Hello,

We are a small builder of measuring equipment and sell each machine to a single customer. More and more of them ask for a large bridge-type coordinate measuring machine for castings, moulds and machine beds. We expect to build 40 a year.

The measuring range is 2,000 mm across, 3,000 mm along and 1,500 mm high, at 300 mm/s on each axis. Parts weigh up to 4,000 kg. A part 2,100 mm wide and 1,300 mm high must pass under the bridge. Parts arrive by crane or by fork truck from one side, so that side must stay open, with the part no more than 750 mm above the floor. Customers' fixtures bolt to M12 threads on a 200 mm grid.

The probe head must turn to any side and carry sensors up to 0.5 kg. The machine should change tools unattended among at least 15 stylus sets and one spare sensor.

The typical room is 3.7 by 4.8 m, 5.1 m high, held at 20 °C ± 1. Fork trucks pass outside and shake the floor. The floor takes 18 t of machine. Acceptance is to ISO 10360-2, at 5 µm + L/200 (L in mm).

Air comes at 6 to 10 bar through an 8 mm hose. Our control cabinet stands apart and gives 48 V for motors and 24 V for the rest, 800 W in all. If air or power fails, nothing may drop or run hard into its end.

We have a general machine shop with grinding, sheet metal, welding and assembly. Around us are foundries, forges, plastics moulders, extruders, printing services, coaters, stone and ceramics works, electronics assemblers and the usual catalogue suppliers.

Please propose a design.

Kind regards

The designer's answer:

**Which part should move**

Two numbers steer the layout: 4,000 kg of workpiece and 3,000 mm of travel. If the table moves under a fixed bridge, a 4.35 m table needs over 7 m of floor, and the room gives 4.8 m. At 0.5 m/s² the workpiece alone would take 2,000 N. A moving bridge of about 400 kg takes 200 N and stays within the table's length. A gantry on two raised walls would also fit, but it shuts off the side that the fork truck needs. So the bridge moves. One foot rides a raised guide on the right, and the other leg rides on the table's own left edge.

The table is granite, 3,260 × 4,350 × 400 mm, lapped, with 170 M12 inserts on the 200 mm grid. The Y guide is a granite I-section, 200 wide and 600 high, bonded on. Granite is flat, heavy and slow to follow the room's temperature. Air springs are there to keep out the floor's shaking; how much still passes must be worked out. Three levelling valves serve the four springs, because a plane needs only three. With the workpiece centred, the left pair carries about 5.4 t each, against a rating of 6 t. The right two carry about 5.0 t each, and alone balance the load lengthwise. The ram hangs in front of the beam, so the measuring range has its middle about 0.45 m in front of the table's. With a part there and the bridge at the near end, springs 2.3 m apart about the table's middle would put 5.0 + (4 × 0.45 + 0.4 × 1.7) / 2.3 = 6.1 t on the right near one. So the springs stand 2.5 m apart and 50 mm further forward. The most that a right one then carries is 5.0 + (20.7 × 0.05 + 0.4 × 1.5) / 2.5 = 5.7 t, with the part in the table's middle and the bridge at the far end.

The crossbeam is an aluminium extrusion, 180 × 256 mm with two cells, about 90 kg. The same outline in solid granite weighs 0.18 × 0.256 × 2.98 × 2,700 = 370 kg and would make the bridge 1.7 times as heavy. The price is stiffness. The 86 kg of carriage and ram sag the beam by 844 × 2,813³ / (48 × 69,000 × 9.3×10⁷) = 0.06 mm at mid-span. That error repeats, so it can be mapped. The beam also grows by about 68 µm per kelvin. Each axis therefore reads a glass-ceramic scale on elastic tape, fast at one point only, and the covers of legs, beam and tower are lined with foam.

**Floating on 29 pads, pulled from one side**

Rolling guides would add friction and their own waviness to every reading, so all three slides float on air at 5 bar. Fixed pads set the position, and pads on disc springs press from the opposite side. Each fixed pad tilts on a ball-ended fine screw, so levelling and squaring are done with a key.

The Y belt runs beside the guide's middle, up to 1.38 m from the bridge's centre of mass. A second drive on the left leg would remove that lever, but it puts a second belt with its pulleys on the open side. I keep one drive and spread the foot's two saddles 580 mm apart. At the full 640 N, 640 × 1.38 / 0.58 = 1,520 N shifts between the side pads. Their springs give 1,700 N, so none lifts. The harder-pressed pad then sees 3,220 N, and a 120 mm pad bears 4,560 N before its film is gone.

The carriage is a sleeve round the beam on eight pads. The ram is an 80 mm square tube with 12 mm walls, guided in two frames 350 mm apart with six pads each. Fully down it reaches 1,546 mm below the lower frame, and one newton at its end moves that end by 1,546² × (1,546 + 350) / (3 × 69,000 × 2.59×10⁶) = 8 µm by bending alone. A stiffer ram would be heavier everywhere above. The correction for probing force must therefore follow the ram's height, as one calibration on the reference sphere doesn't cover it.

**Drives that mustn't unseat the pads**

Position comes from the scales, so the drive only has to pull smoothly. Toothed belts with steel cords do that over 3 m. Each pulls through a thin steel blade that passes thrust and little else.

- Y: 400 W, 1.27 N m through two stages of 22 to 72 teeth gives 1.27 × 10.7 / 0.0199 = 680 N and 580 mm/s. I need 200 N to accelerate and limit the amplifier to 640 N.
- X: 100 W, 0.32 N m through 12 to 72 teeth gives 96 N, against 43 N for 86 kg at 0.5 m/s². The amplifier stops at 120 N. I estimate that a front pad lifts at 130 N while Y brakes.
- Z: the same drive with a brake. The ram and head weigh about 22 kg, which the motor shouldn't hold all day.

A counterweight would double the lifted mass. An air cylinder beside the ram would hang far below the carriage with 1,500 mm of stroke. So the cylinder goes inside the ram, and its piston hangs on a hollow rod from a bracket high in the tower. At 3.2 bar on the 691 mm² round the rod it lifts 221 N. The piston is a ball zone without a seal, and the rod's bush floats sideways, so neither steers the ram. The motor brake holds 1.4 × 6 / 0.0199 = 420 N, 1.9 times the weight.

On the Y pulley the belt's two runs pull 1,280 N at rest and at most 1,920 N under drive. The near 6203 bearing then takes 1,920 × 71.5 / 46 = 2,980 N, against a static 4,750 N.

From 300 mm/s the bridge brakes in 0.3² / (2 × 640 / 400) = 28 mm, a little more with the rotor. Its limit switches trip 40 mm before the dampers. If braking fails, a damper takes 18 J of motion and 640 N × 0.05 m = 32 J from a drive that pushes on. It is rated at 60 J. A check valve and a 2 l reservoir keep the pads afloat while the axes stop: the 29 nozzles draw about 1.1 l/s of free air, or 0.5 bar a second from it, and Y stands in 0.2 s.

**Making forty a year**

Beam, ram, mast and guide hood are long and constant in section, so they are extruded. Beam and ram are then ground on their guide faces. The ram is hard-anodised and lapped. The beam is longer than a usual hard-anodising bath, so it gets a plain 25 µm coat and more care if a pad touches down.

Saddles and carriage body wrap round their guides, so they are sand-cast in A356 with draft, and only seats and mounting faces are milled. The legs are S235 hollow sections with welded end plates. They are stress-relieved first, and only then are the seats ground or milled. Ram frames, drive housings and idler brackets are milled from 6061 plate. The 120 mm, 80 mm and smaller pads are turned, hard-anodised, grooved and lapped. Covers are 2 mm 5052 sheet, laser-cut and folded. The two small shells on the carriage are printed in nylon, since 40 of each don't pay for a mould. Motors, belts, bearings, scales, air parts and the probe head are bought.

**Lines, assembly and service**

Cables and hoses run from the far end cover through one chain per axis, with bends of at least 7.5 cable diameters. The head cable goes down inside the ram.

The saddles slide onto the guide first. Then come the legs, and the beam with the carriage already round it. The ram goes in from above with the counterbalance already inside it, followed by its drive, the mast and the bracket that holds the rod. The hood over the guide is in two halves, so each lifts off while the foot stands over the other.

**Against the brief**

- Range 2,000 × 3,000 × 1,500 mm: met, with the tool rack too. With a level stylus the tip covers 58 to 1,558 mm above the table. With the tool rack bolted on, about 170 mm of Y is lost to the ram at the rack's lower ports. Y therefore travels 3,200 mm, which leaves 3,030 mm. A travel of 3,000 mm would leave 2,830 mm: the rack would have to come off for full-length parts, and these would get no unattended tool change.
- 300 mm/s: met on all axes. Y reaches 580 mm/s, X and Z 1,040.
- Part size: met. About 2,390 mm is clear at the table, and 1,530 mm under the raised head with its stylus level.
- 4,000 kg: met with the part near the middle of the table or of the measuring range. The left springs have about 0.6 t each in hand, and the right ones at least 0.3 t. With stone of 3,000 kg/m³ a right one would carry over 6 t.
- Open side, table height: met, 650 mm.
- M12 grid: met.
- Head and 0.5 kg sensor: to be tested. The tilt motor holds it while the sensor's centre of mass lies within 100 mm of the tilt axis (0.5 N m / 4.9 N), but the coupling's 55 N magnet must also hold it level. That takes 4.9 N × 66 mm = 0.32 N m, and three seats within the 25 mm nose give less than 55 N × 6.25 mm = 0.34 N m, so a stronger magnet may be needed. The head swivels ±180° and tilts 115° from plumb.
- Tools: met, 18 stylus places and two for sensors.
- Room: met, 3.26 × 4.49 m and 4.57 m high. Whether stop button, air unit and plugs can still be reached in the 0.31 m left must be checked.
- 18 t: to be checked against the density of the stone on offer. 15.3 table + 0.9 guide + 0.3 springs + 0.4 bridge + 0.1 covers, Y drive and rack = 17.0 t, all at 2,700 kg/m³. Black granite can weigh 3,000 and would go over, so the order must cap the density at 2,850.
- Air and electricity: met. 1.1 l/s is little for an 8 mm hose. At 300 mm/s and full force the motors give 0.3 × (640 + 120 + 275) = 310 W together, and the 24 V side takes about 70 W, which leaves over 400 W for losses.
- Failure of air or power: brake, reservoir and Y's dampers are sized for it; to be tested. X has only rubber buffers, which give less than 12 mm: 86 × 0.3² / 2 / 0.012 = 320 N, enough to lift a pad. The braking resistors must be shown to stop it first, or X needs dampers too.
- ISO 10360-2 at 5 µm + L/200: to be tested after error mapping, with trucks passing and at both ends of 20 °C ± 1. A steel part 3 m long grows 35 µm at 21 °C, against 20 µm allowed, so a temperature sensor on the part must be added.

These thin margins are still open: 120 N against 130 N on X, 1,520 N against 1,700 N beside the Y guide, 640 × 0.95 / 0.58 = 1,050 N against about 1,160 N of weight and spring on the lighter of its two carrying pads, and a slender ram. Both amplifier limits must be locked, and a test with both axes braking at them must first show that no pad lifts. If one does, the springs opposite it must press harder.

design.py (build123d, millimetres) builds the pieces and their assembly, and ends with product, the parts list, where each made piece names the folder of its shop programs. Its other words: bodies: what moves as one, the first standing still; joins: how the copies of a body hold; joints: a tree, each at 0 in the pose drawn; stops: copies that meet at the end of a range; couples: gears, screws, belts and cables; cables: drawn only; order: each copy with the way it comes from, and how far; show: about six seconds of the product at work; bends: pressed aside as the other moves; carries: the load of its use; yearly: how many are made in a year; spec: the ratings, loads, sizes and flows of such a product; drives: what moves each axis; tools: tool points with their payload. Part 1 of 5:

FILE: design.py
"""Moving-bridge coordinate measuring machine, 2000 x 3000 x 1500, on 29 air pads, with an articulating probe head."""

import math
from collections import defaultdict
from contextlib import contextmanager
from functools import cache

from build123d import *


# ---------------------------------------------------------------- sizes; heights count from the table's top

X_TRAVEL, Y_TRAVEL, Z_TRAVEL = 2000, 3200, 1500  # the ram loses 170 of Y to the rack's lower ports
X_NOW, Y_NOW, Z_NOW = 500, 610, 1120  # where carriage, foot and ram end stand
Z_LOWEST = 190  # the ram's end at the bottom of its measuring range
OVERRUN = {"X": 45, "Y": 45, "Z": 10}  # from each end of the measuring range to the buffer or damper
X_STROKE, Y_STROKE, Z_STROKE = X_TRAVEL + 2 * OVERRUN["X"], Y_TRAVEL + 2 * OVERRUN["Y"], Z_TRAVEL + 2 * OVERRUN["Z"]
Z_MIDDLE = Z_LOWEST + Z_TRAVEL / 2

# Table
TABLE_X, TABLE_L, TABLE_T = (-1420, 1840), 4350, 400  # left and right edges, length and thickness
ISOLATOR_D, ISOLATOR_H = 475, 250
ISOLATOR_X, ISOLATOR_Y = (-700, 1250), (-1300, 1200)  # the measuring range lies toward the near end, and so do they
GRID, GRID_X, GRID_Y = 200, 10, 17
INSERT_D, INSERT_SUNK = 22, 0.5  # M12
INSERT_L, INSERT_GROOVE = 30, (-22, -12)
TRACK_EDGE = -1250  # a fine groove marks off the support leg's track

# Y guide and its covers
GUIDE_X, GUIDE_TOP, GUIDE_L = 1485, 600, 4100
GUIDE_W, GUIDE_HEAD, GUIDE_WEB, GUIDE_BASE = 200, 160, (-60, 30), 90  # I-section; the web stands aside for the hold-down pads
WALL_X, WALL_KNEE, WALL_BEVEL, WALL_TOP = 325, 595, 55, 700
WALL_FOOT, WALL_SLOT = 25, 162  # screw flange, and the edge of the slot that the saddles pass
HOOD_W, HOOD_TOP, HOOD_T = 236, 812, 4
SPLICE_SIZE, SPLICE_Z, SPLICE_Y = (8, 380, 60), 750, (20, 170)  # the hood is in halves, so that each lifts off while the foot stands over the other
WALL_POST, WALL_POST_TOP, POST_FOOT, POST_FOOT_GRIP = (30, 60), 575, (55, 160, 20), 11
BRUSH_T, BRUSH_BACK = 1.5, 14
FOOT_COVER_L, FOOT_COVER_X, FOOT_COVER_FLARE = 680, 195, 33

# Air pads: a seat for the locknut lies PAD_SEAT from the guide face
AIR_FILM = 0.01
PAD_H, PAD_BALL, PAD_ROOM, PAD_SEAT, PAD_SCREW_END = 20, 10, 26, 50, 59
CARRY_H, CARRY_BALL, CARRY_ROOM, CARRY_SEAT, CARRY_SCREW_END = 30, 16, 42, 80, 94
BALL_SUNK, PORT_Z, NOZZLE_D, NOZZLE_PRESS, FITTING_L, PLUNGER_ROOM = 2, 5.5, 3, 0.06, 12, 45
PAD_D = {"Carrying pad": 120, "Guide pad": 120, "Large beam pad": 80, "Beam pad": 65, "Side pad": 50, "Ram pad": 34}  # with no film left, 120 bear 4560 N, 80 bear 2030 N and 65 bear 1340 N
LARGE_PADS = ("Carrying pad", "Guide pad")  # one disc, on M20 screws; the others sit on M12
GROOVE_RING = 0.8  # V-grooves spread the air over the face; the ring as a part of the diameter
GROOVE_DEPTH = {"Carrying pad": 0.1, "Large beam pad": 0.08, "Beam pad": 0.08, "Side pad": 0.06, "Ram pad": 0.06}  # shallow, so that the air in them can't make a pad hammer
NOZZLE_BORE, NOZZLE_L, NOZZLE_SUNK = 0.2, 2, 0.05
LAP_STOCK, HARD_COAT_UM = 0.02, 80  # faces that float on air are lapped after they are coated
BEAM_COAT_UM = 25  # the beam is too long for the hard-anodising bath, and takes the thickest plain coat
STACK_Z, SPRING_SEAT = 27, 31  # the plunger's collar, and the spring screw's end over a stack of 4
GUIDE_STACK_Z, GUIDE_PLUNGER_ROOM = 43, 70
DISC, GUIDE_DISC = (5.2, 10), (8.2, 16)  # bore and outside, DIN 2093
GUIDING, HEAVY, MEDIUM, LIGHT = "Guide disc spring stack", "Heavy disc spring stack", "Disc spring stack", "Light disc spring stack"  # 1700, 800, 500 and 140 N
STACK_FITTED = {GUIDING: 5.8, HEAVY: 4.8, MEDIUM: 4, LIGHT: 4}  # each stack is drawn as one ring
STEM_RING_Z, STEM_RING_CORD, STEM_GROOVE = 7, 1, (1.4, 0.85)  # an O-ring keeps each plunger in its screw: from the bore's floor; width and depth under the bore
STEM_RINGS = {"Stem ring": 3.2, "Guide stem ring": 6}  # inside diameters, stretched by 3 and 5%
KEEPER, LARGE_KEEPER = (8.4, 16, 2), (13.5, 26, 3)  # a rubber washer on each pad's back closes behind the ball, and keeps the pad on it
SPOT_FACE, LARGE_SPOT_FACE = 28, 38

# Drive foot
# The bridge's 400 kg lie up to 1.38 m beside and 0.95 m above the belt. The drive's 640 N then shift 1520 N between the guide pads, which have 1700 N of preload,
# and 1050 N between the carrying pads, of which the lighter has 660 N of weight and 500 N from its hold-down pad.
SADDLE_SPAN, SADDLE_W, CHEEK_X = 580, 90, (128, 165)
CAST_STOCK, SADDLE_DRAFT = 3, 1.5
SIDE_PAD_Z, HOLD_DOWN_X, Y_SCALE_Z = -65, 65, -142
SOLE_SEAT_Y, HEAD_SEAT_W, SEAT_DEPTH = (SADDLE_SPAN - SADDLE_W) / 2 - 6, 186, 0.5  # after welding, the drive leg's plates are ground where saddles and beam sit
SOLE_KEY_HOLE_D = 46  # a box spanner and a key reach each carrying screw through the sole plate
PLATE_T, PLATE_STOCK = 20, 2  # the support leg's head plate is faced after welding
SOLE_Z = 830
SADDLE_TOP = SOLE_Z + SEAT_DEPTH - GUIDE_TOP
SOLE_TOP = SOLE_Z + PLATE_T
RISER_X, RISER_Y = (125, 172), (93, 166)  # the cables' way up, from the foot's middle

# Legs and beam
BEAM_Y, BEAM_D, BEAM_H, BEAM_WALL, BEAM_Z = Y_NOW - 65, 180, 256, 12, 1888
BEAM_UNDER = BEAM_Z - BEAM_H / 2
BAND_W, BAND_T, BAND_Z, BAND_X = 100, 8, -6, (-1255, 1297)  # the lighter band in the beam's face carries the scale
SUPPORT_X, SUPPORT_TUBE, SUPPORT_SOLE = -1328, (100, 200, 5), 52
DRIVE_TUBE = (300, 300, 6)
KEY_HOLE_D, KEY_HOLE_Z = 50, 115  # a ratchet key reaches the support pad's screw through it
BEAM_X = (SUPPORT_X - SUPPORT_TUBE[0] / 2, GUIDE_X + 115)
LEG_FRONT, LEG_REAR, LEG_TOP = -185, 235, 2165  # covers, from the beam's middle
SUPPORT_HALF, SUPPORT_REAR, SUPPORT_HEM, SUPPORT_SEAM = 67, 135, 10, 1665
DRIVE_HALF, DRIVE_FACE, DRIVE_BEVEL = 182, 150, 90
TRAY_Z, TRAY_FRONT, TRAY_LIP = -215, -130, 33  # from the beam's axis
CANOPY_FRONT, CANOPY_TOP, CANOPY_LIP = 145, 272, 65
SPAN_X = (SUPPORT_X + SUPPORT_HALF, GUIDE_X - DRIVE_HALF)

# Carriage body, from the beam's axis
# With the ram up, the 86 kg lie 450 above and 355 before the belt. The top pads stay seated up to 185 N of pull and the low front pads up to 230 N, or 130 N while Y brakes with all its force.
SLEEVE_HALF, SLEEVE_STOCK, SLEEVE_DRAFT = 118, 5, (1, 1.5)
SLEEVE_FACE, DECK = BEAM_D / 2 + PAD_SEAT, BEAM_H / 2 + PAD_SEAT
X_PAD_X, LOW_LAND_Z, HIGH_LAND_Z, TOP_PAD_Y, REAR_PAD_AT, X_SCALE_Z = 85, -93, 85, -45, (75, 47), -30
CABLE_HOLE_D, TRUNK_X, TRUNK_Z, HOSE_HOLE_Z = 25, 20, 140, -12

# Ram and tower, from the ram's axis at the height of the deck
RAM_Y, RAM_W, RAM_WALL, RAM_L = -295, 80, 12, 1946
RAM_PORT, END_PLATE_T, CAP_T = 32, 10, 25
FRAME_T, FRAME_SPAN, RAM_PAD_X, Z_SCALE_Y = 40, 350, 21, 34
FRAME_IN, FRAME_OUT, FRAME_BACK = RAM_W / 2 + PAD_ROOM, RAM_W / 2 + PAD_SEAT, -RAM_Y - SLEEVE_FACE
MAST_IN, MAST_OUT, MAST_Y, MAST_WEB, MAST_H = 104, 111, (108, 214), 5, 1824
BUFFER_D, BUFFER_H, SWITCH_L, SWITCH_BACK = 20, 20, 50, 12  # on X and Z; a switch stands back further than its buffer gives
Z_STOP_X, Z_STOP_Y = -78, 22
BRACKET_Z, BRACKET_T = FRAME_T + 2 * BUFFER_H + CAP_T + Z_STROKE, 20
CYLINDER_D, CYLINDER_BORE, CYLINDER_L, CYLINDER_SEAT = 36, 32, 1590, 12  # counterbalance
JOINT_D, JOINT_W, ROD_WASHER_T = 22, (7, 10), 1.6  # GE12 spherical plain bearing
ROD_D, ROD_BORE, ROD_PLAY, ROD_VENT_Z, STUD_NECK, PISTON_PLAY = 12, 7, 0.03, 16, 6.4, 0.016  # the rod is ground to h5, and the cylinder's tube comes honed to H5
BUSH_D, BUSH_L, BUSH_FLOAT, BUSH_LIFT, BUSH_WASHER = 20, 7.8, 1.5, 0.2, (15, 28, 2.5)  # the bush floats sideways, so that the rod can't steer the ram
RAM_VENT_D, RAM_VENT_AT, STEADY_T, STEADY_PLAY, STEADY_UP = 8, 18, 5, 0.3, 15
ROD_Z = (50, BRACKET_Z + BRACKET_T - sum(JOINT_W) / 2 - ROD_WASHER_T)
CASE_HALF, CASE_FRONT, CASE_BOTTOM, CASE_SHOULDER, CASE_ROOF, CASE_REAR = 135, -132, -412, (20, 60), 72, 433
COLLAR_HALF, COLLAR_REAR, COLLAR_TOP = 124, 230, 219
TOWER_HALF, TOWER_Z, TOWER_CORNER, TOWER_CROWN, TOWER_CROWN_R, TOWER_SEAM = 120, (200, 1854), -112, 24, 500, -70
FRONT_HOOD_SIZE, FRONT_HOOD_AT = (174, 378, 42), (-46, -215)
BOX_SIZE, BOX_AT, PRINT_WALL = (90, 330, 50), (89, -212), 3

# Belt drives, about the main pulley: z along its shaft, y away from the base
PULLEY_R, PULLEY_W, PULLEY_TEETH, BELT_W, BELT_T = 19.5, 29, 25, 25, 1.5  # AT5
BELT_PITCH, STAGE_PITCH, STAGE_W = 5, 5, 16  # the short belts are HTD 5M
WHEEL_TEETH, PINION_TEETH, Y_PINION_TEETH = 72, 12, 22
MOTOR_X, COUNTER_X, Y_MOTOR_X = 95.5, -112, -225  # centres for belts of 425, 475 and 475
ROLLER_AT, ROLLER_D, ROLLER_THROW, ROLLER_H = (-78, -38), 32, 4, 26  # an eccentric roller tightens the belt between countershaft and main shaft
HOUSING_FACE, AXIS_H, FOOT_T, HOUSING_FEET = 17.5, 62, 14, (-52, 136)
SHAFT = {"small": dict(d=12, bearing=28, width=8, ring=17.1, shoulder=24, plate=30, key=4, sunk=2.5, screw=5, screw_l=12, washer=(5.3, 15, 3.5)),  # X and Z: 6001 bearings
         "large": dict(d=17, bearing=40, width=12, ring=24.4, shoulder=34, plate=60, key=5, sunk=3, screw=6, screw_l=16, washer=(6.4, 22, 4))}  # Y: 6203 bearings
HOUSING_Z = {size: (HOUSING_FACE, HOUSING_FACE + s["plate"]) for size, s in SHAFT.items()}
BEARING_Z = {size: (HOUSING_FACE + 2, HOUSING_Z[size][1] - s["width"]) for size, s in SHAFT.items()}
BEARING_SEAT_D = {size: s["bearing"] - 0.02 for size, s in SHAFT.items()}  # N7
STAGE_Z = {size: top + 4.5 for size, (_, top) in HOUSING_Z.items()}
HUB_L, KEY_L, BEARING_CAP_T = 14, 16, 1.5  # DIN 6885 keys
MOTOR_FACE, Y_MOTOR_FACE, MOTOR_SLIDE = 41, 25.5, 3
IDLER_SLIDE, IDLER_CHEEK_T, IDLER_CHEEK_Z, IDLER_HALF, IDLER_TOP = 14, 15, 23, 23, 15  # two screws draw each idler back; Y's belt needs 6 to stretch and 2.5 for a tooth
SERVO = {"small": dict(flange=40, length=88, pilot=30, shaft=8, reach=25, circle=46, thread=4, ear=5),
         "large": dict(flange=60, length=120, pilot=50, shaft=14, reach=30, circle=70, thread=5, ear=7)}
FLEXURE_T, FLEXURE_W, FLEXURE_L = 4, (24, 28), 80  # Y's 640 N bend it with 100 MPa; it buckles at over 3 kN
CLAMP_T, CLAMP_W, CLAMP_START, CLAMP_CAP_T, CLAMP_SQUEEZE = 7, 45, -20, 6, 0.1
CLAMP_RELIEF_X, CLAMP_RELIEF_Y, CLAMP_RELIEF_Z = (6, 36), 17, CLAMP_W / 2 + 2  # the belt clamp dips into the housing while Z's lower buffer gives
CLAMP_TEETH = {"small": 8, "large": 16}  # under the cap of each belt end, at 88 N a tooth: 700 N on X and Z, whose belts are set to 300 N a run, and 1400 N on Y
TOOTH_FLOOR, TOOTH_DEPTH, TOOTH_FLANK = 2.3, 1.4, 30  # grooves for AT5 teeth, which are 2.5 wide at the tip and 1.2 high
LINK_DROP = PULLEY_R + BELT_T + CLAMP_T + FLEXURE_T  # from the pulleys' axes to the flexure's seat
Y_BELT_X, Y_IDLER_Y = 36, -GUIDE_L / 2 - IDLER_HALF
X_BELT_Y, X_PULLEY_X, X_IDLER_X, SHELF_T = 177, 1420, -1325, 12
Z_BELT_X, Z_BELT_Y, Z_IDLER_Z = MAST_IN - AXIS_H, FRAME_BACK - HOUSING_FACE, 1776
STOP_SIZE, STOP_H, STOP_PITCH = (66, 20, 58), 46, 12  # X has the switches of Y; they trip 43 before the buffers
# Y's switches trip 40 before the dampers, and the drive stops the bridge in 31. If it doesn't, a damper takes the 18 J, and 32 J more from a drive that pushes on.
DAMPER_D, DAMPER_L, DAMPER_ROD_L, DAMPER_STROKE, DAMPER_X = 20, 101, 66, 50, -98
Y_SWITCH_D, Y_SWITCH_L, Y_SWITCH_BACK, Y_SWITCH_X, Y_STOP_Z, STOP_PLATE_T = 12, 60, DAMPER_STROKE + 5, -135, 662, 20

# Scales, cable chains, boards
SCALE_W, SCALE_T, SCALE_SPARE, READ_HEAD, READ_GAP = 8, 2, 40, (36, 14, 14), 1
DRIVER_T, DRIVER_REACH, DRIVER_DROP, DRIVER_LEG, CHAIN_END_T = 3, 33, 200, 70, 4
CHAINS = {"Y": dict(width=68, height=36, radius=100), "X": dict(width=44, height=26, radius=60), "Z": dict(width=24, height=14, radius=38)}  # 7.5 cable diameters or more
BOARD_SIZE, BOARD_CORNER, BOARD_T, BOARD_HOLES, BOARD_LIFT, PLUG_H = (70, 100), 3, 1.6, (60, 90), 10, 9
BOARD_PLUGS = {"trunk": (0, 36), "head 1": (-14, 8), "head 2": (14, 8), "switch 1": (-17, -34), "switch 2": (0, -34), "switch 3": (17, -34)}
MANIFOLD_SIZE = (110, 26, 20)
CLINCH_D, GROMMET_HOLE, TIE_W, TIE_T, TIE_BLADE = 4.2, 30, 3.6, 1.2, (141, 228)

# Probe head, from the ram's end
HEAD_FLANGE, HEAD_CIRCLE, HEAD_NECK, HEAD_BODY, HEAD_CENTRE, KNUCKLE_D = 76, 64, -36, 48, -132, 56
PROBE_Y, PROBE_D, PROBE_STEPS, STYLUS_BALL = -13, 26, (34, 130, 185, 260), 6
PILOT_D, PILOT_L, PILOT_FLAT, SENSOR_COLLAR_D, SENSOR_SEAT = 18, 6, 7.5, 36, 94  # the change coupling that all sensors have
SENSOR_MAGNET, PLATE_MAGNET = (14, 5), (8, 3)  # 55 N hold a sensor on the head, and 12 N a stylus plate on the sensor

# Stylus rack and reference sphere
RACK_AT, RACK_X, RACK_BASE, RACK_FOOT_H, RACK_FOOT_RIM = (-20, 1350), 515, (100, 120, 25), 85, 40
POST_W, POST_TOP, RAIL_W, RAIL_L, RAIL_Z = 40, 820, 30, 1560, (420, 805)
RAIL_FORWARD = (100, 0)  # the lower rail stands on spacers, so that the ram passes before the upper ports
SLOT_W, SLOT_LIP, SLOT_ROOM, SLOT_DEPTH = 8.2, 2, 14, {RAIL_W: 6.5, POST_W: 9}  # slot 8 of the usual modular profiles
PORT_SIZE, PORT_PITCH, SENSOR_PORT_W, PORT_REACH = (135, 90, 28), 42, 50, 66
PLATE_COLLAR, PLATE_SHANK, PLATE_GAP = (14.5, 3.5), 9.7, 24.6  # a stylus plate's two collars take a fork between them
PLATE_FLATS, SENSOR_FLATS, FORK_PLAY, FORK_RECESS = 17, 21, 0.2, 4  # flats keep what is parked from turning
FINGER_T, FINGER_L, FINGER_GAP, FINGER_BARB = 3.5, 42, 7, 0.6  # one side of each fork is a spring finger, whose barb lets go at about 4.5 N
STYLUS_PORTS = [(-630, 0), (-210, 0), (210, 0), (630, 0), (-630, 1), (-320, 1)]  # x, rail
SENSOR_PORTS = [(-90, 1), (140, 1)]
SPHERE_AT, SPHERE_Z, SPHERE_D, SPHERE_POST, SPHERE_TAPER = (700, 1000), 320, 30, (36, 275), 70

# Sheet and fastenings
SHEET, BEND_R, SEAM, LAP, FOAM_T, FOAM_CORNER = 2, 3, 0.5, 25, 10, 5
TAPPING_HOLE, TAPPING_PILOT = 5, 3.3
PITCH = {3: 0.5, 4: 0.7, 5: 0.8, 6: 1, 8: 1.25, 10: 1.5, 12: 1.75}
CLEAR = {3: 3.4, 4: 4.5, 5: 5.5, 6: 6.6, 8: 9, 10: 11, 12: 13.5}

# ---------------------------------------------------------------- helpers

UP, DOWN, RIGHT, LEFT, BACK, FRONT = (0, 0, 1), (0, 0, -1), (1, 0, 0), (-1, 0, 0), (0, 1, 0), (0, -1, 0)
BOTH = (-1, 1)
CUT = Mode.SUBTRACT


def frame(origin, z, x=None):
    return Plane(origin, x_dir=x, z_dir=z).location


def spots(normal, points):
    """Places on a face, with z out of it."""
    return [frame(p, normal) for p in points]


def within(parents, places):
    return [parent * p for parent in ([parents] if isinstance(parents, Location) else parents) for p in places]


def seen_from(origin, places):
    return within(origin.inverse(), places)


def raised(places, by):
    return [p * Pos(0, 0, by) for p in places]


def about(middle, size):
    return middle - size / 2, middle + size / 2


def outline(*corners):
    """A face through corners (u, v), or (u, v, radius) where they are rounded."""
    points, runs = [Vector(c[0], c[1]) for c in corners], []
    for i, (corner, p) in enumerate(zip(corners, points)):
        a, b = (points[i - 1] - p).normalized(), (points[(i + 1) % len(points)] - p).normalized()
        radius, half = corner[2] if len(corner) > 2 else 0, math.radians(a.get_angle(b)) / 2
        reach = radius / math.tan(half)
        runs.append((p + a * reach, p + (a + b).normalized() * (radius / math.sin(half) - radius), p + b * reach) if radius else (p, None, p))
    edges = []
    for (start, middle, end), following in zip(runs, runs[1:] + runs[:1]):
        if middle is not None:
            edges.append(Edge.make_three_point_arc(start, middle, end))
        if (following[0] - end).length > 1e-6:
            edges.append(Edge.make_line(end, following[0]))
    face = Face(Wire(edges))
    return face if face.normal_at().Z > 0 else -face


def oblong(u, v, radius=0):
    return outline((u[0], v[0], radius), (u[1], v[0], radius), (u[1], v[1], radius), (u[0], v[1], radius))


def symmetric(*corners):
    """The corners of a right half, followed by those of the left."""
    return [*corners, *((-c[0], *c[1:]) for c in reversed(corners) if c[0])]


def strip(*path, t=SHEET):
    """The section of a bent sheet, which lies to the left of path. A corner may give its own inner radius."""
    points, near, far = [Vector(p[0], p[1]) for p in path], [], []
    ways = [(b - a).normalized() for a, b in zip(points, points[1:])]
    for i, p in enumerate(points):
        a, b = ways[max(i - 1, 0)], ways[min(i, len(ways) - 1)]
        q = p + Vector(-a.Y - b.Y, a.X + b.X) * (t / (1 + a.dot(b)))
        r = path[i][2] if len(path[i]) > 2 else BEND_R
        radii = (0, 0) if i in (0, len(ways)) else (r + t, r) if a.cross(b).Z > 0 else (r, r + t)
        near.append((p.X, p.Y, radii[0]))
        far.append((q.X, q.Y, radii[1]))
    return outline(*near, *reversed(far))


def prism(along, span, section, mode=Mode.ADD):
    """Extrudes a section (y, z), (x, z) or (x, y) over span on the axis x, y or z."""
    low, high = sorted(span)
    plane = {"x": Plane.YZ.offset(low), "y": Plane.XZ.offset(-high), "z": Plane.XY.offset(low)}[along]
    extrude(plane * section, high - low, dir=plane.z_dir, mode=mode)


def block(x, y, z, mode=Mode.ADD):
    prism("z", z, oblong(x, y), mode)


def turned(*corners, mode=Mode.ADD):
    """Revolves the corners (radius, z) about Z."""
    revolve(Plane.XZ * outline(*corners), Axis.Z, mode=mode)


def rod(d, span, at=(Location(),), mode=Mode.ADD):
    with Locations(*raised(at, sum(span) / 2)):
        Cylinder(d / 2, abs(span[1] - span[0]), mode=mode)


def drill(places, d, depth):
    rod(d, (-depth, 0), places, CUT)


def tap(places, d, depth, pitch=None):
    """Blind threads, drilled three pitches deeper."""
    pitch = pitch or PITCH[d]
    drill(places, d, depth)
    drill(places, round(d - pitch + 0.01, 1), depth + 3 * pitch)


def counterbore(seats, d, grip, head_d, depth):
    """Clearance holes under the seats of screw heads, and room above them."""
    drill(seats, CLEAR[d], grip)
    rod(head_d, (0, depth), seats, CUT)


def slots(places, width, travel, depth):
    """Slots along each place's x."""
    section = oblong(about(0, width + travel), about(0, width), width / 2)
    for p in places:
        extrude(p * section, -depth, dir=Plane(p).z_dir, mode=CUT)


def hexagon(across, span, mode=Mode.ADD):
    prism("z", span, outline(*((across / math.sqrt(3) * math.cos(k * math.pi / 3), across / math.sqrt(3) * math.sin(k * math.pi / 3)) for k in range(6))), mode)


def threads(places, d, depth, pitch=None, male=False):
    return [{"male": male, "d": d, "pitch": pitch or PITCH[d], "from": list(p.position), "to": list((p * Pos(0, 0, -depth)).position)} for p in places]


# ---------------------------------------------------------------- where the pieces and their screws lie

HERE = [Location()]
TABLE = Pos(0, 0, ISOLATOR_H + TABLE_T)
GUIDE = TABLE * Pos(GUIDE_X, 0, 0)
FOOT = GUIDE * Pos(0, Y_NOW, 0)
SOLE = FOOT * Pos(0, 0, SOLE_Z)
SADDLES = [FOOT * Pos(0, s * SADDLE_SPAN / 2, GUIDE_TOP) for s in BOTH]
DRIVE_LEG, SUPPORT_LEG = TABLE * Pos(GUIDE_X, BEAM_Y, 0), TABLE * Pos(SUPPORT_X, BEAM_Y, 0)
DRIVE_HEAD, SUPPORT_HEAD = DRIVE_LEG * Pos(0, 0, BEAM_UNDER), SUPPORT_LEG * Pos(0, 0, BEAM_UNDER)
BEAM = TABLE * Pos(0, BEAM_Y, BEAM_Z)
SLEEVE = BEAM * Pos(X_NOW, 0, 0)
COLUMN = SLEEVE * Pos(0, RAM_Y, DECK)
UPPER_FRAME, LOWER_FRAME = COLUMN * Pos(0, 0, FRAME_T / 2), COLUMN * Pos(0, 0, FRAME_T / 2 - FRAME_SPAN)
BRACKET = COLUMN * Pos(0, 0, BRACKET_Z)
RAM = TABLE * Pos(X_NOW, BEAM_Y + RAM_Y, Z_NOW)
CAP = RAM * Pos(0, 0, RAM_L)
KNUCKLE = RAM * Pos(0, 0, HEAD_CENTRE)
PROBE = KNUCKLE * frame((0, PROBE_Y, 0), RIGHT, UP)
ENDS = [GUIDE * Rot(0, 0, turn) * Pos(0, TABLE_L / 2, 0) for turn in (0, 180)]  # far, near
WALLS = [GUIDE * Rot(0, 0, turn) * Pos(WALL_X, s * TABLE_L / 4, 0) for turn in (0, 180) for s in BOTH]
WALL_POSTS = [GUIDE * Rot(0, 0, turn) * Pos(WALL_X - SHEET, 0, 0) for turn in (0, 180)]
INSERTS = [Pos((i - (GRID_X - 1) / 2) * GRID, (k - (GRID_Y - 1) / 2) * GRID, -INSERT_SUNK) for i in range(GRID_X) for k in range(GRID_Y)]

# Pads: (piece, its spring or None, place on the guide face with x toward its hose)
SADDLE_PADS = [("Guide pad", None, frame((-GUIDE_W / 2, 0, SIDE_PAD_Z), LEFT, BACK)), ("Guide pad", GUIDING, frame((GUIDE_W / 2, 0, SIDE_PAD_Z), RIGHT, BACK)),
               ("Beam pad", MEDIUM, frame((HOLD_DOWN_X, 0, -GUIDE_HEAD), DOWN, BACK))]
SLEEVE_PADS = [*(("Beam pad", None, frame((s * X_PAD_X, TOP_PAD_Y, BEAM_H / 2), UP, (-s, 0, 0))) for s in BOTH),
               *(("Beam pad", None, frame((s * X_PAD_X, -BEAM_D / 2, LOW_LAND_Z), FRONT, (-s, 0, 0))) for s in BOTH),
               ("Large beam pad", None, frame((0, -BEAM_D / 2, HIGH_LAND_Z), FRONT, DOWN)),
               *(("Large beam pad", HEAVY, frame((s * REAR_PAD_AT[0], BEAM_D / 2, REAR_PAD_AT[1]), BACK, (-s, 0, 0))) for s in BOTH),
               ("Beam pad", LIGHT, frame((0, 0, -BEAM_H / 2), DOWN, FRONT))]
FRAME_PADS = [*(("Ram pad", LIGHT if side < 0 else None, frame((s * RAM_PAD_X, side * RAM_W / 2, 0), (0, side, 0), UP)) for side in BOTH for s in BOTH),
              *(("Side pad", LIGHT if side < 0 else None, frame((side * RAM_W / 2, 0, 0), (side, 0, 0), UP)) for side in BOTH)]


def pad_port(d):
    """On its spot face; on the largest pad this lies deep, so that a drill reaches the middle."""
    return frame((min(d / 2 - 1.5, 46), 0, PORT_Z), RIGHT)


def seats(pads):
    return [p * Pos(0, 0, CARRY_SEAT if name in LARGE_PADS else PAD_SEAT) for name, _, p in pads]


# Drives
Y_AXIS_Z, X_AXIS_Z = GUIDE_TOP + CARRY_SEAT + LINK_DROP, BEAM_H / 2 + SHELF_T + AXIS_H
Y_DRIVE, Y_IDLER = GUIDE * frame((Y_BELT_X, GUIDE_L / 2 + AXIS_H, Y_AXIS_Z), LEFT, UP), GUIDE * frame((Y_BELT_X, Y_IDLER_Y, Y_AXIS_Z), RIGHT, BACK)
X_DRIVE, X_IDLER = (BEAM * frame((x, X_BELT_Y, X_AXIS_Z), FRONT, RIGHT) for x in (X_PULLEY_X, X_IDLER_X))
Z_DRIVE, Z_IDLER = COLUMN * frame((Z_BELT_X, Z_BELT_Y, FRAME_T + AXIS_H), BACK, LEFT), COLUMN * frame((Z_BELT_X, Z_BELT_Y, Z_IDLER_Z), BACK, DOWN)
HOUSING_MID = sum(HOUSING_Z["small"]) / 2
BEARINGS_MID = {size: (sum(BEARING_Z[size]) + s["width"]) / 2 for size, s in SHAFT.items()}
COUNTERSHAFT = Pos(COUNTER_X, 0, 2 * BEARINGS_MID["large"]) * Rot(180, 0, 0)
MOTOR, Y_MOTOR = Pos(MOTOR_X, 0, MOTOR_FACE), Pos(Y_MOTOR_X, 0, Y_MOTOR_FACE) * Rot(0, 180, 0)
ROLLER, ROLLER_SCREW = Pos(*ROLLER_AT, HOUSING_Z["large"][1]), Pos(ROLLER_THROW, 0, 0)
HOUSING_SCREWS = spots(BACK, [(x, FOOT_T - AXIS_H, HOUSING_MID) for x in HOUSING_FEET])
IDLER_CHEEKS = [Pos(0, 0, s * IDLER_CHEEK_Z) for s in BOTH]
IDLER_SCREWS, TAKE_UP_SCREW = spots(FRONT, [(s * 13, -AXIS_H, 0) for s in BOTH]), frame((-IDLER_HALF, 0, 0), LEFT)  # in each cheek
BRACKET_GRIP = 25  # under the M8 screws that go into the guide's ends
Y_PLATE_SCREWS = spots(BACK, [(x, BRACKET_GRIP - AXIS_H, z + s * 15) for x in (-160, -290) for s, z in zip((1, -1), HOUSING_Z["large"])])
Y_BRACKET_SCREWS = spots(LEFT, [(IDLER_HALF - BRACKET_GRIP, y, 0) for y in (-135, -205)])
SHELVES = {"drive": (X_DRIVE, (-62, 146), (-45, 125)), "idler": (X_IDLER, (-42, 42), (-30, 30))}  # place, length, screws
SHELF_Z, SHELF_SCREW_Z = {"drive": (HOUSING_FACE - 3, 130), "idler": (-34, 130)}, 106
Y_LINK = SADDLES[0] * frame((Y_BELT_X, 25, CARRY_SEAT), UP, BACK)
X_LINK = SLEEVE * frame((95, X_BELT_Y, X_AXIS_Z - LINK_DROP), UP, RIGHT)
Z_LINK = CAP * frame((Z_BELT_X - LINK_DROP, Z_BELT_Y, CAP_T / 2), RIGHT, UP)
LINK_SCREWS = spots(UP, [(0, s * 7, 0) for s in BOTH])
CLAMP = Pos(FLEXURE_L, 0, FLEXURE_T)
CLAMP_ROOT_SCREWS = spots(DOWN, [(s * 8, 0, 0) for s in BOTH])
ARM_W = 20  # of the ram cap's arm to the belt


def cap_length(size):
    return CLAMP_TEETH[size] * BELT_PITCH + 2


def clamp_caps(size):
    """One for each end of the belt."""
    return [Pos(CLAMP_START + (k + 0.5) * cap_length(size) + k, 0, CLAMP_T + BELT_T - CLAMP_SQUEEZE) for k in range(2)]


def clamp_cap_screws(size):
    return spots(UP, [(x, k * 18, CLAMP_CAP_T) for x in {"small": (0,), "large": (-20, 20)}[size] for k in BOTH])


def bearing_cap_screws(size):
    return spots(UP, [(0, s * (SHAFT[size]["bearing"] / 2 + 6), 0) for s in BOTH])


def shaft_keys(size):
    return [frame((SHAFT[size]["d"] / 2, 0, z), RIGHT, UP) for z in (0, STAGE_Z[size] + 4.5)]


def motor_screws(size):
    reach = SERVO[size]["circle"] / math.sqrt(8)
    return [Pos(i * reach, k * reach, 0) for i in BOTH for k in BOTH if size == "large" or i == k]


def shelf_screws(which):
    return spots(BACK, [(x, -AXIS_H, SHELF_SCREW_Z) for x in SHELVES[which][2]])


# Stops: a block stands on z = 0, and its buffer points along +y
STOP_REACH = STOP_SIZE[1] / 2 + BUFFER_H
STOP_PLATES = [GUIDE * Pos(0, s * (GUIDE_L + STOP_PLATE_T) / 2, 0) for s in BOTH]  # near, far
STOP_PLATE_SCREWS = {s: spots((0, s, 0), [(-83, s * STOP_PLATE_T / 2, z) for z in (520, 575)]) for s in BOTH}
DAMPERS, Y_SWITCHES = ([GUIDE * frame((x, s * GUIDE_L / 2, Y_STOP_Z), (0, -s, 0), UP) for s in BOTH] for x in (DAMPER_X, Y_SWITCH_X))
DAMPER_TIP = (GUIDE_L - Y_STROKE - SADDLE_SPAN - SADDLE_W) / 2
Y_SWITCH_Z = (DAMPER_TIP - Y_SWITCH_BACK - Y_SWITCH_L, DAMPER_TIP - Y_SWITCH_BACK)
X_STOPS = [BEAM * frame((s * (X_STROKE / 2 + SLEEVE_HALF + STOP_REACH + DRIVER_T * (s < 0)), BEAM_D / 2, 0), BACK, (0, 0, -s)) for s in BOTH]
STOP_SCREWS = spots(UP, [(s * 26, 0, STOP_SIZE[2] - 7) for s in BOTH])
STOP_BUFFER, STOP_SWITCH = (frame((s * STOP_PITCH, STOP_SIZE[1] / 2, STOP_H), BACK) for s in BOTH)
LOW_BUFFER, LOW_SWITCH = (Pos(Z_STOP_X, s * Z_STOP_Y, FRAME_T / 2) for s in BOTH)
HIGH_BUFFER, HIGH_SWITCH = (frame((Z_STOP_X, s * Z_STOP_Y, 0), DOWN) for s in BOTH)

# Read heads: the origin lies on the guide face, in the plane of the face that the bracket is screwed to; x points out of that face
Y_READER = SADDLES[1] * frame((GUIDE_W / 2, -SADDLE_W / 2, Y_SCALE_Z), RIGHT, FRONT)
X_READER = SLEEVE * frame((SLEEVE_HALF, -BEAM_D / 2, X_SCALE_Z), FRONT, RIGHT)
Z_READER = UPPER_FRAME * frame((RAM_W / 2, Z_SCALE_Y, -FRAME_T / 2), RIGHT, DOWN)
READER_TOP, READER_X = SCALE_T + READ_GAP + READ_HEAD[2], -22
READER_SCREWS = [frame((0, 0, z), RIGHT, UP) for z in (35, 44)]
READ_HEAD_SCREWS = spots(UP, [(READER_X + s * 9, 0, READER_TOP) for s in BOTH])

# Chain drivers: the origin is the lower screw; x points to the chain, y away from the casting
Y_DRIVER = SADDLES[0] * Pos(140, SADDLE_W / 2, -180)
X_DRIVER = SLEEVE * frame((-SLEEVE_HALF, 128, 120), UP, BACK)
DRIVER_SCREWS = spots(BACK, [(0, 0, z) for z in (0, 30)])
CHAIN_END_Y = 50
CHAIN_END_SCREWS = spots(LEFT, [(DRIVER_REACH - DRIVER_T, CHAIN_END_Y + s * 9, -DRIVER_DROP) for s in BOTH])


def chain_place(axis, end, ahead, up, offset):
    """A chain lies about its fixed end on the centre line: x runs away from the loop, z to the other run. offset: from there to the moving end."""
    return frame(end - Vector(ahead) * offset - Vector(up) * 2 * CHAINS[axis]["radius"], up, ahead)


CHAIN_OFFSET = {"Y": Y_NOW, "X": X_NOW, "Z": Z_MIDDLE - Z_NOW}
CHAIN_LOOP = {"Y": (Y_NOW - Y_TRAVEL / 2) / 2 - 60, "X": (X_NOW - X_TRAVEL / 2) / 2 - 30, "Z": (CHAIN_OFFSET["Z"] - Z_TRAVEL / 2) / 2 - 30}
CHAIN_AT = {axis: chain_place(axis, (driver * Pos(DRIVER_REACH + CHAIN_END_T + CHAINS[axis]["width"] / 2, CHAIN_END_Y, -DRIVER_DROP)).position, ahead, UP, CHAIN_OFFSET[axis])
            for axis, driver, ahead in (("Y", Y_DRIVER, BACK), ("X", X_DRIVER, RIGHT))}
CHAIN_AT["Z"] = chain_place("Z", (Z_LINK * Pos(0, 0, -ARM_W - CHAINS["Z"]["height"] / 2)).position, DOWN, RIGHT, CHAIN_OFFSET["Z"])
CHAIN_SHOE = {"Y": 3, "X": 3, "Z": MAST_IN + Z_BELT_X - LINK_DROP - ARM_W - CHAINS["Z"]["height"] - 2 * CHAINS["Z"]["radius"]}


def chain_screws(axis):
    """In the shoe at the fixed end, on the face that the chain lies on."""
    size = CHAINS[axis]
    under = size["height"] / 2 + CHAIN_SHOE[axis] * (axis == "Z")
    return spots(UP, [(x, 0, -under) for x in (32, 50)])


TROUGH = CHAIN_AT["Y"] * Pos(0, 0, -CHAINS["Y"]["height"] / 2)
TROUGH_X = (-Y_TRAVEL / 2 - 150, 80)
Z_CHAIN_SCREW = Pos(Z_BELT_X - LINK_DROP - ARM_W + 6, Z_BELT_Y, CAP_T)
TROUGH_SCREWS = [Pos(x, -48, 0) for x in (TROUGH_X[0] + 40, sum(TROUGH_X) / 2, TROUGH_X[1] - 40)]

# Screws and pins of the structure
SOLE_SCREWS = spots(UP, [(i * 147, k * 28, SADDLE_TOP) for i in BOTH for k in BOTH])
SOLE_PIN = [Pos(147, 0, SADDLE_TOP)]
BEAM_SCREWS = {"drive": spots(UP, [(i * 80, k * 45, 0) for i in BOTH for k in BOTH]), "support": spots(UP, [(i * 25, k * 45, 0) for i in BOTH for k in BOTH])}
LOWER_FRAME_FOOT = 15
LOWER_FRAME_SCREWS = spots(FRONT, [(i * 107, FRAME_BACK - LOWER_FRAME_FOOT, k * 10) for i in BOTH for k in BOTH])
UPPER_FRAME_GRIP = 31
UPPER_FRAME_SCREWS = spots(UP, [(i * 78, FRAME_BACK + y, UPPER_FRAME_GRIP - FRAME_T / 2) for i in BOTH for y in (10, 42)])
MAST_FOOT_SCREWS = [frame((s * MAST_IN, y, FRAME_T / 2), (s, 0, 0)) for s in BOTH for y in (125, 184)]
BRACKET_SCREWS = [frame((s * MAST_IN, y, BRACKET_T / 2), (s, 0, 0)) for s in BOTH for y in (115, 184)]
RAM_SCREWS = [Pos(i * RAM_PORT, k * RAM_PORT, 0) for i in BOTH for k in BOTH]
HEAD_SCREWS = within([Rot(0, 0, turn) for turn in range(0, 360, 90)], spots(DOWN, [(HEAD_CIRCLE / 2, 0, 0)]))
RAM_VENTS = [Pos(i * RAM_VENT_AT, k * RAM_VENT_AT, CAP_T) for i in BOTH for k in BOTH]
HEAD_CABLE_X, HEAD_CABLE_Z, HEAD_CABLE_D, SLEEVE_D = -22.5, RAM_L - 10, 5, 8

# Manifolds, boards and what stands on the far end cover
Y_MANIFOLD = SADDLES[0] * frame((-60, SADDLE_W / 2, 61), BACK, RIGHT)
X_MANIFOLD, Z_MANIFOLD = (SLEEVE * frame((0, -SLEEVE_FACE, z), FRONT, RIGHT) for z in (-55, 40))
MANIFOLD_SCREWS = [Pos(s * 50, 0, 0) for s in BOTH]
CASE_FACE = COLUMN * frame((0, CASE_FRONT, 0), FRONT, RIGHT)
FRONT_HOOD, INTERFACE_BOX = CASE_FACE * Pos(*FRONT_HOOD_AT), CASE_FACE * Pos(*BOX_AT)
REGULATOR = CASE_FACE * Pos(-60, -270)
REGULATOR_SCREWS, GAUGE_PORT = [Pos(s * 22, 0, 0) for s in BOTH], frame((-17, 0, 17), LEFT, BACK)
CASE_HOLES = [CASE_FACE * Pos(-105, -200), CASE_FACE * Pos(105, -100)]
TIE_BRACKETS = [DRIVE_LEG * Pos(0, 0, z) for z in (980, 1560)]
TIE_BRACKET_SCREWS = spots(BACK, [(122, DRIVE_TUBE[1] / 2, s * 9) for s in BOTH])
MAST_TIES = [Pos(-(MAST_IN + MAST_OUT) / 2, MAST_Y[0], z) for z in (500, 1100, 1560)]
HEAD_CABLE_HOLE = frame((HEAD_CABLE_X, RAM_W / 2, HEAD_CABLE_Z), BACK)
BOARDS = {"frame": ENDS[0] * frame((-210, 0, 300), FRONT, RIGHT), "bridge": DRIVE_LEG * frame((0, DRIVE_TUBE[1] / 2, 1400), BACK, LEFT), "carriage": INTERFACE_BOX * Pos(0, -20)}
BOARD_SCREWS = [Pos(i * BOARD_HOLES[0] / 2, k * BOARD_HOLES[1] / 2) for i in BOTH for k in BOTH]
SOCKETS = [frame((x, SHEET, 130), BACK, UP) for x in (150, 250)]  # motors, signals
SOCKET_SCREWS = [Pos(i * 41.5, k * 16, 0) for i in BOTH for k in BOTH]  # 83 x 32, size 10B
AIR_UNIT = frame((190, SHEET, 430), BACK, LEFT)
AIR_UNIT_SCREWS, AIR_OUTLET, AIR_BRANCH = [Pos(s * 70, 38, 0) for s in BOTH], Pos(-62, 0, 0), frame((-82, 0, 28), LEFT)
AIR_STORE = frame((0, 22, 28), BACK)  # behind the check valve
RESERVOIR, RESERVOIR_D, RESERVOIR_L, RESERVOIR_AXIS = frame((-110, SHEET, 560), BACK, RIGHT), 100, 280, 56
RESERVOIR_SCREWS, RESERVOIR_PORT = [Pos(i * 90, k * 58, 0) for i in BOTH for k in BOTH], frame((RESERVOIR_L / 2, 0, RESERVOIR_AXIS), RIGHT)
ISOLATORS = [Pos(x, y, 0) for x in ISOLATOR_X for y in ISOLATOR_Y]
SLAVE = ISOLATORS[1]  # three valves level the table: the left far spring shares the air of the left near one
VALVE_PORTS = [frame((ISOLATOR_D / 2 - 10, s * 25, 120), (0, s, 0)) for s in BOTH]
SLAVE_PORTS = within(Pos(0, 0, 40), VALVE_PORTS)  # into the spring's chamber
STOP_BUTTON = frame((0, SHEET, 520), BACK)
ROOM_SENSOR = SUPPORT_LEG * frame((-SUPPORT_HALF, -140, SUPPORT_SEAM - 14), LEFT, UP)
ROOM_SENSOR_SCREWS = [Pos(-x, 0, 0) for x in (6, 28)]


def shell_screws(size):
    return spots(UP, [(i * (size[0] / 2 - 9), k * (size[1] / 2 - 14), 0) for i in BOTH for k in BOTH])


# Covers: stand-offs are placed on the face that they are screwed into, screws on the face under their heads
WALL_SCREWS = spots(UP, [(WALL_FOOT - 10, y, SHEET) for y in (-900, -300, 300, 900)])
WALL_END_SCREWS = spots(RIGHT, [(0, s * (TABLE_L / 4 - 16), z) for s in BOTH for z in (140, 460)])
POST_SCREWS = spots(DOWN, [(-WALL_POST[0] / 2, s * 17, POST_FOOT[2] - POST_FOOT_GRIP) for s in BOTH])
POST_FOOT_SCREWS = spots(UP, [(-POST_FOOT[0] / 2, s * 60, POST_FOOT[2]) for s in BOTH])
END_SCREWS = spots(BACK, [(x, SHEET, -35) for x in (-260, 0, 260)])
HOOD_SCREWS = spots(UP, [(s * 60, -16, HOOD_TOP) for s in BOTH])
HOODS = [GUIDE * Rot(0, 0, turn) for turn in (0, 180)]  # far, near
SPLICES = [GUIDE * Rot(0, 0, turn) * Pos(HOOD_W / 2 - HOOD_T, 0, SPLICE_Z) for turn in (0, 180)]
SPLICE_SCREWS = spots(RIGHT, [(0, s * y, 0) for s in BOTH for y in SPLICE_Y])
FOOT_STANDOFFS = spots(UP, [(i * 100, k * y, SOLE_TOP) for i in BOTH for k in BOTH for y in (285,)])
FOOT_COVER_TOP = SOLE_TOP + 70 + SHEET
SUPPORT_STANDOFFS = {s: spots((s, 0, 0), [(s * SUPPORT_TUBE[0] / 2, k * 70, z) for k in BOTH for z in (250, 900, 1550)]) for s in BOTH}
SUPPORT_HEAD_STANDOFFS = spots(LEFT, [(-SUPPORT_TUBE[0] / 2, k * 60, z) for z in (1705, BEAM_Z + (BEAM_H - BEAM_WALL) / 2) for k in BOTH])
DRIVE_STANDOFFS = {s: spots((s, 0, 0), [(s * DRIVE_TUBE[0] / 2, y, z) for y in (-45, 125) for z in (1000, 1630)]) for s in BOTH}
DRIVE_LAP_Y = LEG_FRONT + DRIVE_BEVEL + 14
DRIVE_LAP_SCREWS = {s: spots((s, 0, 0), [(s * DRIVE_HALF, DRIVE_LAP_Y, z) for z in (1000, 1630, 2090)]) for s in BOTH}
LID_SCREWS = {"support": spots(LEFT, [(-SUPPORT_HALF, y, LEG_TOP - 17) for y in (-120, 170)]), "drive": spots(RIGHT, [(DRIVE_HALF, y, LEG_TOP - 17) for y in (-20, 170)])}
TRAY_SCREWS = [frame((x - s * SHEET, y, TRAY_Z + 19), (-s, 0, 0)) for s, x in zip(BOTH, SPAN_X) for y in (-50, 100)]
CANOPY_SCREWS = spots(BACK, [(x, LEG_REAR + SHEET, TRAY_Z + 25) for x in range(-1180, 1300, 600)])
CANOPY_END_SCREWS = spots(BACK, [(x + s * 17, LEG_REAR + SHEET, z) for s, x in zip(BOTH, SPAN_X) for z in (-80, 200)])
CASE_STANDOFFS = {s: spots((s, 0, 0), [(s * SLEEVE_HALF, y, z) for y, z in ((-129.5, -100), (-129.5, 100), (60, 167.5))]) for s in BOTH}
ROOF_STANDOFFS = spots(UP, [(s * 95, y, DECK) for s in BOTH for y in (0, 110)])
FRONT_STANDOFFS = spots(FRONT, [(s * 70, -FRAME_OUT, 0) for s in BOTH])
FLOOR_STANDOFFS = spots(DOWN, [(s * 78, -76, -FRAME_T / 2) for s in BOTH])
TOWER_LEVELS = (300, 780, 1260, 1740)
TOWER_REAR_SCREWS = {s: spots(BACK, [(s * 30, MAST_Y[1] + SHEET, z) for z in TOWER_LEVELS]) for s in BOTH}
TOWER_LAP_SCREWS = {s: spots((s, 0, 0), [(s * TOWER_HALF, TOWER_SEAM - 11, z) for z in TOWER_LEVELS]) for s in BOTH}
TOWER_CAP_SCREWS = {s: spots((s, 0, 0), [(s * (TOWER_HALF - SHEET), y, TOWER_Z[1] - 17) for y in (-30, 170)]) for s in BOTH}

# Rack
RACK = TABLE * Pos(*RACK_AT)
RACK_FEET = [RACK * Pos(s * RACK_X, 0, 0) for s in BOTH]
RACK_BASE_Y = 15
RACK_BASE_SCREWS = [foot.inverse() * TABLE * Pos(s * 2.5 * GRID, 7 * GRID, 12) for s, foot in zip(BOTH, RACK_FEET)]  # over the nearest inserts
RAILS = [RACK * Pos(0, -(POST_W + RAIL_W) / 2 - forward, z) for z, forward in zip(RAIL_Z, RAIL_FORWARD)]
RAIL_SCREWS = spots(FRONT, [(s * RACK_X, SLOT_DEPTH[RAIL_W] - RAIL_W / 2, 0) for s in BOTH])
PORT_GRIP, PORT_WASHER_T = 8.5, 1.5
PORT_SCREW = frame((0, -PORT_GRIP, 0), FRONT)


def port_place(x, rail):
    return RAILS[rail] * Pos(x, -RAIL_W / 2, 0)


# ---------------------------------------------------------------- air bearings


def pad_rim(height):
    return max(11, height / 2)


def seat_apex(height, ball):
    """Of the 118 degree cone that the ball sits in."""
    return height - BALL_SUNK - ball / 2 / math.sin(math.radians(59))


def pad_grooves(d):
    """The radius of the ring, and the angles of the two grooves that cross it."""
    return round(GROOVE_RING * d / 2), (45, 135)


def air_pad(name, height=PAD_H, ball=PAD_BALL):
    """The face lies on z = 0. Air comes in at the side, passes a nozzle and spreads in grooves; the ball sits in a cone."""
    d, groove = PAD_D[name], GROOVE_DEPTH[name]
    ring, angles = pad_grooves(d)
    apex, socket, back = seat_apex(height, ball), ball / 2 + 0.1, min(d / 2 - 1, 1.6 * ball + d / 10)
    with BuildPart() as part:
        turned((0, 0), (d / 2 - 0.5, 0), (d / 2, 0.5), (d / 2, pad_rim(height)), (back, height), (socket, height), (socket, apex + socket / math.tan(math.radians(59))), (0, apex))
        rod(NOZZLE_D, (0, PORT_Z), mode=CUT)
        turned((ring - groove, 0), (ring + groove, 0), (ring, groove), mode=CUT)
        for angle in angles:
            extrude(Rot(0, 0, angle) * (Plane.YZ * outline((-groove, 0), (groove, 0), (0, groove))), ring, both=True, mode=CUT)
        port = pad_port(d)
        rod(8.5, (0, 20), [port], CUT)
        drill([port], 5, 6)
        drill([port], 4.2, port.position.X + 3)
    return part.part


def make_carrying_pad():
    return air_pad("Carrying pad", CARRY_H, CARRY_BALL)


def make_large_beam_pad():
    return air_pad("Large beam pad")


def make_beam_pad():
    return air_pad("Beam pad")


def make_side_pad():
    return air_pad("Side pad")


def make_ram_pad():
    return air_pad("Ram pad")


def ball_end(ball, centre, collar, collar_z):
    """A ball on a neck that widens to a collar."""
    neck = 0.4 * ball
    with Locations((0, 0, centre)):
        Sphere(ball / 2)
    turned((0, centre), (neck, centre), (neck, collar_z - (collar / 2 - neck)), (collar / 2, collar_z), (0, collar_z))


def key_socket(across, top):
    hexagon(across, (top - across, top), CUT)
    rod(across + 0.2, (top - across - 2, top), mode=CUT)


def ball_screw(d, ball, centre, start, end, key):
    with BuildPart() as part:
        ball_end(ball, centre, d, start)
        turned((0, start), (d / 2, start), (d / 2, end - 1), (d / 2 - 1, end), (0, end))
        key_socket(key, end)
    return part.part


def make_pad_screw():
    """M12 x 1."""
    return ball_screw(12, PAD_BALL, PAD_H - BALL_SUNK, PAD_ROOM, PAD_SCREW_END, 6)


def make_carrying_screw():
    """M20 x 1.5."""
    return ball_screw(20, CARRY_BALL, CARRY_H - BALL_SUNK, CARRY_ROOM - 2, CARRY_SCREW_END, 10)


def stem_diameter(disc):
    return disc[0] - 0.2


def plunger(ball, centre, disc, stack_z, room):
    """The disc springs lie on its collar. Its stem slides in the spring screw, and has a groove for an O-ring."""
    bore, collar, end, groove = stem_diameter(disc) / 2, disc[1] / 2, room - 3, about(room - STEM_RING_Z, STEM_GROOVE[0])
    r, floor = bore - 0.03, bore - STEM_GROOVE[1]
    with BuildPart() as part:
        ball_end(ball, centre, disc[1], stack_z - 2)
        turned((0, stack_z - 2), (collar, stack_z - 2), (collar, stack_z), (r, stack_z), (r, groove[0]), (floor, groove[0]), (floor, groove[1]), (r, groove[1]), (r, end - 0.5), (r - 0.5, end), (0, end))
    return part.part


def make_pad_plunger():
    return plunger(PAD_BALL, PAD_H - BALL_SUNK, DISC, STACK_Z, PLUNGER_ROOM)


def make_guide_plunger():
    return plunger(CARRY_BALL, CARRY_H - BALL_SUNK, GUIDE_DISC, GUIDE_STACK_Z, GUIDE_PLUNGER_ROOM)

def spring_screw(d, disc, start, room, end):
    """It guides the plunger and presses on it through the disc springs."""
    with BuildPart() as part:
        turned((0, start), (d / 2 - 1, start), (d / 2, start + 1), (d / 2, end - 1), (d / 2 - 1, end), (0, end))
        rod(stem_diameter(disc), (start, room), mode=CUT)
        key_socket(d / 2, end)
    return part.part


def make_spring_screw():
    """M12 x 1."""
    return spring_screw(12, DISC, SPRING_SEAT, PLUNGER_ROOM, PAD_SCREW_END)


GUIDE_SPRING_SEAT = GUIDE_STACK_Z + STACK_FITTED[GUIDING]


def make_guide_spring_screw():
    """M20 x 1.5."""
    return spring_screw(20, GUIDE_DISC, GUIDE_SPRING_SEAT, GUIDE_PLUNGER_ROOM, CARRY_SCREW_END)


# ---------------------------------------------------------------- foot and legs


@cache
def saddle_casting():
    """It reaches round the guide's head, and its cheeks rise past the hood."""
    half = GUIDE_W / 2
    inner, outer, shin, waist = half + CARRY_ROOM, half + CARRY_SEAT + CAST_STOCK, half + PAD_ROOM, half + PAD_SEAT + CAST_STOCK
    top, web, knee, toe = SADDLE_TOP + CAST_STOCK, CARRY_SEAT + CAST_STOCK, SIDE_PAD_Z - 40, HOLD_DOWN_X - 23
    hook = (-GUIDE_HEAD - PAD_SEAT - CAST_STOCK, -GUIDE_HEAD - PAD_ROOM)
    cheeks = symmetric((outer, 15, 30), (waist, 58, 30), (waist, 110, 30), (CHEEK_X[1], 150, 30), (CHEEK_X[1], top, 3), (CHEEK_X[0], top, 3), (CHEEK_X[0], web, 10))
    room = symmetric((-inner, -5, 20), (-90, CARRY_ROOM, 20))
    section = outline((toe, hook[0], 6), (waist, hook[0], 8), (waist, knee - 50, 30), (outer, knee, 30), *cheeks, (-outer, knee, 8), (-inner, knee, 8), *room,
                      (inner, knee + 5, 20), (shin, knee - 20, 20), (shin, hook[1], 10), (toe, hook[1], 6))
    with BuildPart() as part:
        extrude(Plane.XZ * section, SADDLE_W / 2, both=True, taper=SADDLE_DRAFT)
    return part.part


SADDLE_WEB_SEAT = (-24, 56)


def make_foot_saddle():
    here = SADDLES[0]
    with BuildPart() as part:
        add(saddle_casting())
        block(about(0, 400), about(0, 100), (SADDLE_TOP, SADDLE_TOP + 10), CUT)
        block(SADDLE_WEB_SEAT, about(0, 100), (CARRY_SEAT, CARRY_SEAT + 10), CUT)
        drill([Pos(0, 0, CARRY_SEAT)], 20, CARRY_SEAT)
        rod(LARGE_SPOT_FACE, (0, 5), seats(SADDLE_PADS[:2]), CUT)
        drill(seats(SADDLE_PADS[:2]), 20, PAD_SEAT)
        rod(SPOT_FACE, (0, 5), seats(SADDLE_PADS[2:]), CUT)
        drill(seats(SADDLE_PADS[2:]), 12, PAD_SEAT)
        tap(SOLE_SCREWS, 10, 24)
        drill(SOLE_PIN, 8, 14)
        tap(seen_from(here, within(Y_LINK, LINK_SCREWS)), 5, 10)
        tap(seen_from(SADDLES[1], within(Y_READER, READER_SCREWS)), 3, 8)
        tap(seen_from(here, within(Y_DRIVER, DRIVER_SCREWS)), 6, 16)
        tap(seen_from(here, within(Y_MANIFOLD, MANIFOLD_SCREWS)), 4, 12)
    return part.part


def make_sole_plate():
    half, reach = CHEEK_X[1], (SADDLE_SPAN + SADDLE_W) / 2
    with BuildPart() as part:
        prism("z", (0, PLATE_T), outline((-half, -reach, 10), (half, -reach, 10), (half, RISER_Y[0], 5), (RISER_X[0], RISER_Y[0], 12), (RISER_X[0], RISER_Y[1], 12),
                                         (half, RISER_Y[1], 5), (half, reach, 10), (-half, reach, 10)))
        for s in BOTH:
            block((-half, half), (s * SOLE_SEAT_Y, s * reach), (0, SEAT_DEPTH), CUT)
        drill([Pos(0, BEAM_Y - Y_NOW, PLATE_T)], 20, PLATE_T)  # vents the tube
        drill([Pos(0, s * SADDLE_SPAN / 2, PLATE_T) for s in BOTH], SOLE_KEY_HOLE_D, PLATE_T)
        drill(raised(seen_from(SOLE, within(SADDLES, SOLE_SCREWS)), PLATE_T), CLEAR[10], PLATE_T)
        drill(raised(seen_from(SOLE, within(SADDLES, SOLE_PIN)), PLATE_T), 8, PLATE_T)
        drill(seen_from(SOLE, within(FOOT, FOOT_STANDOFFS)), 5, PLATE_T)
    return part.part


def tube(size, span):
    """A hollow section with corners of twice the wall."""
    width, depth, wall = size
    prism("z", span, oblong(about(0, width), about(0, depth), 2 * wall))
    prism("z", span, oblong(about(0, width - 2 * wall), about(0, depth - 2 * wall), wall), CUT)


DRIVE_TUBE_Z, SUPPORT_TUBE_Z = (SOLE_TOP, BEAM_UNDER + SEAT_DEPTH - PLATE_T), (SUPPORT_SOLE + PLATE_T, BEAM_UNDER - PLATE_T)


def make_drive_leg():
    with BuildPart() as part:
        tube(DRIVE_TUBE, DRIVE_TUBE_Z)
        drill(DRIVE_STANDOFFS[-1] + DRIVE_STANDOFFS[1] + seen_from(DRIVE_LEG, within(TIE_BRACKETS, TIE_BRACKET_SCREWS)), 5, DRIVE_TUBE[2])
        drill(seen_from(DRIVE_LEG, within(BOARDS["bridge"], BOARD_SCREWS)), 3, DRIVE_TUBE[2])
    return part.part


def make_support_leg():
    with BuildPart() as part:
        tube(SUPPORT_TUBE, SUPPORT_TUBE_Z)
        drill(SUPPORT_STANDOFFS[-1] + SUPPORT_STANDOFFS[1] + SUPPORT_HEAD_STANDOFFS[:2], 5, SUPPORT_TUBE[2])
        drill(spots(LEFT, [(-SUPPORT_TUBE[0] / 2, 0, KEY_HOLE_Z)]), KEY_HOLE_D, SUPPORT_TUBE[2])
    return part.part


def beam_holes(which):
    """Four M12 and a dowel."""
    drill(BEAM_SCREWS[which], 12, PLATE_T)
    drill(HERE, 8, PLATE_T)
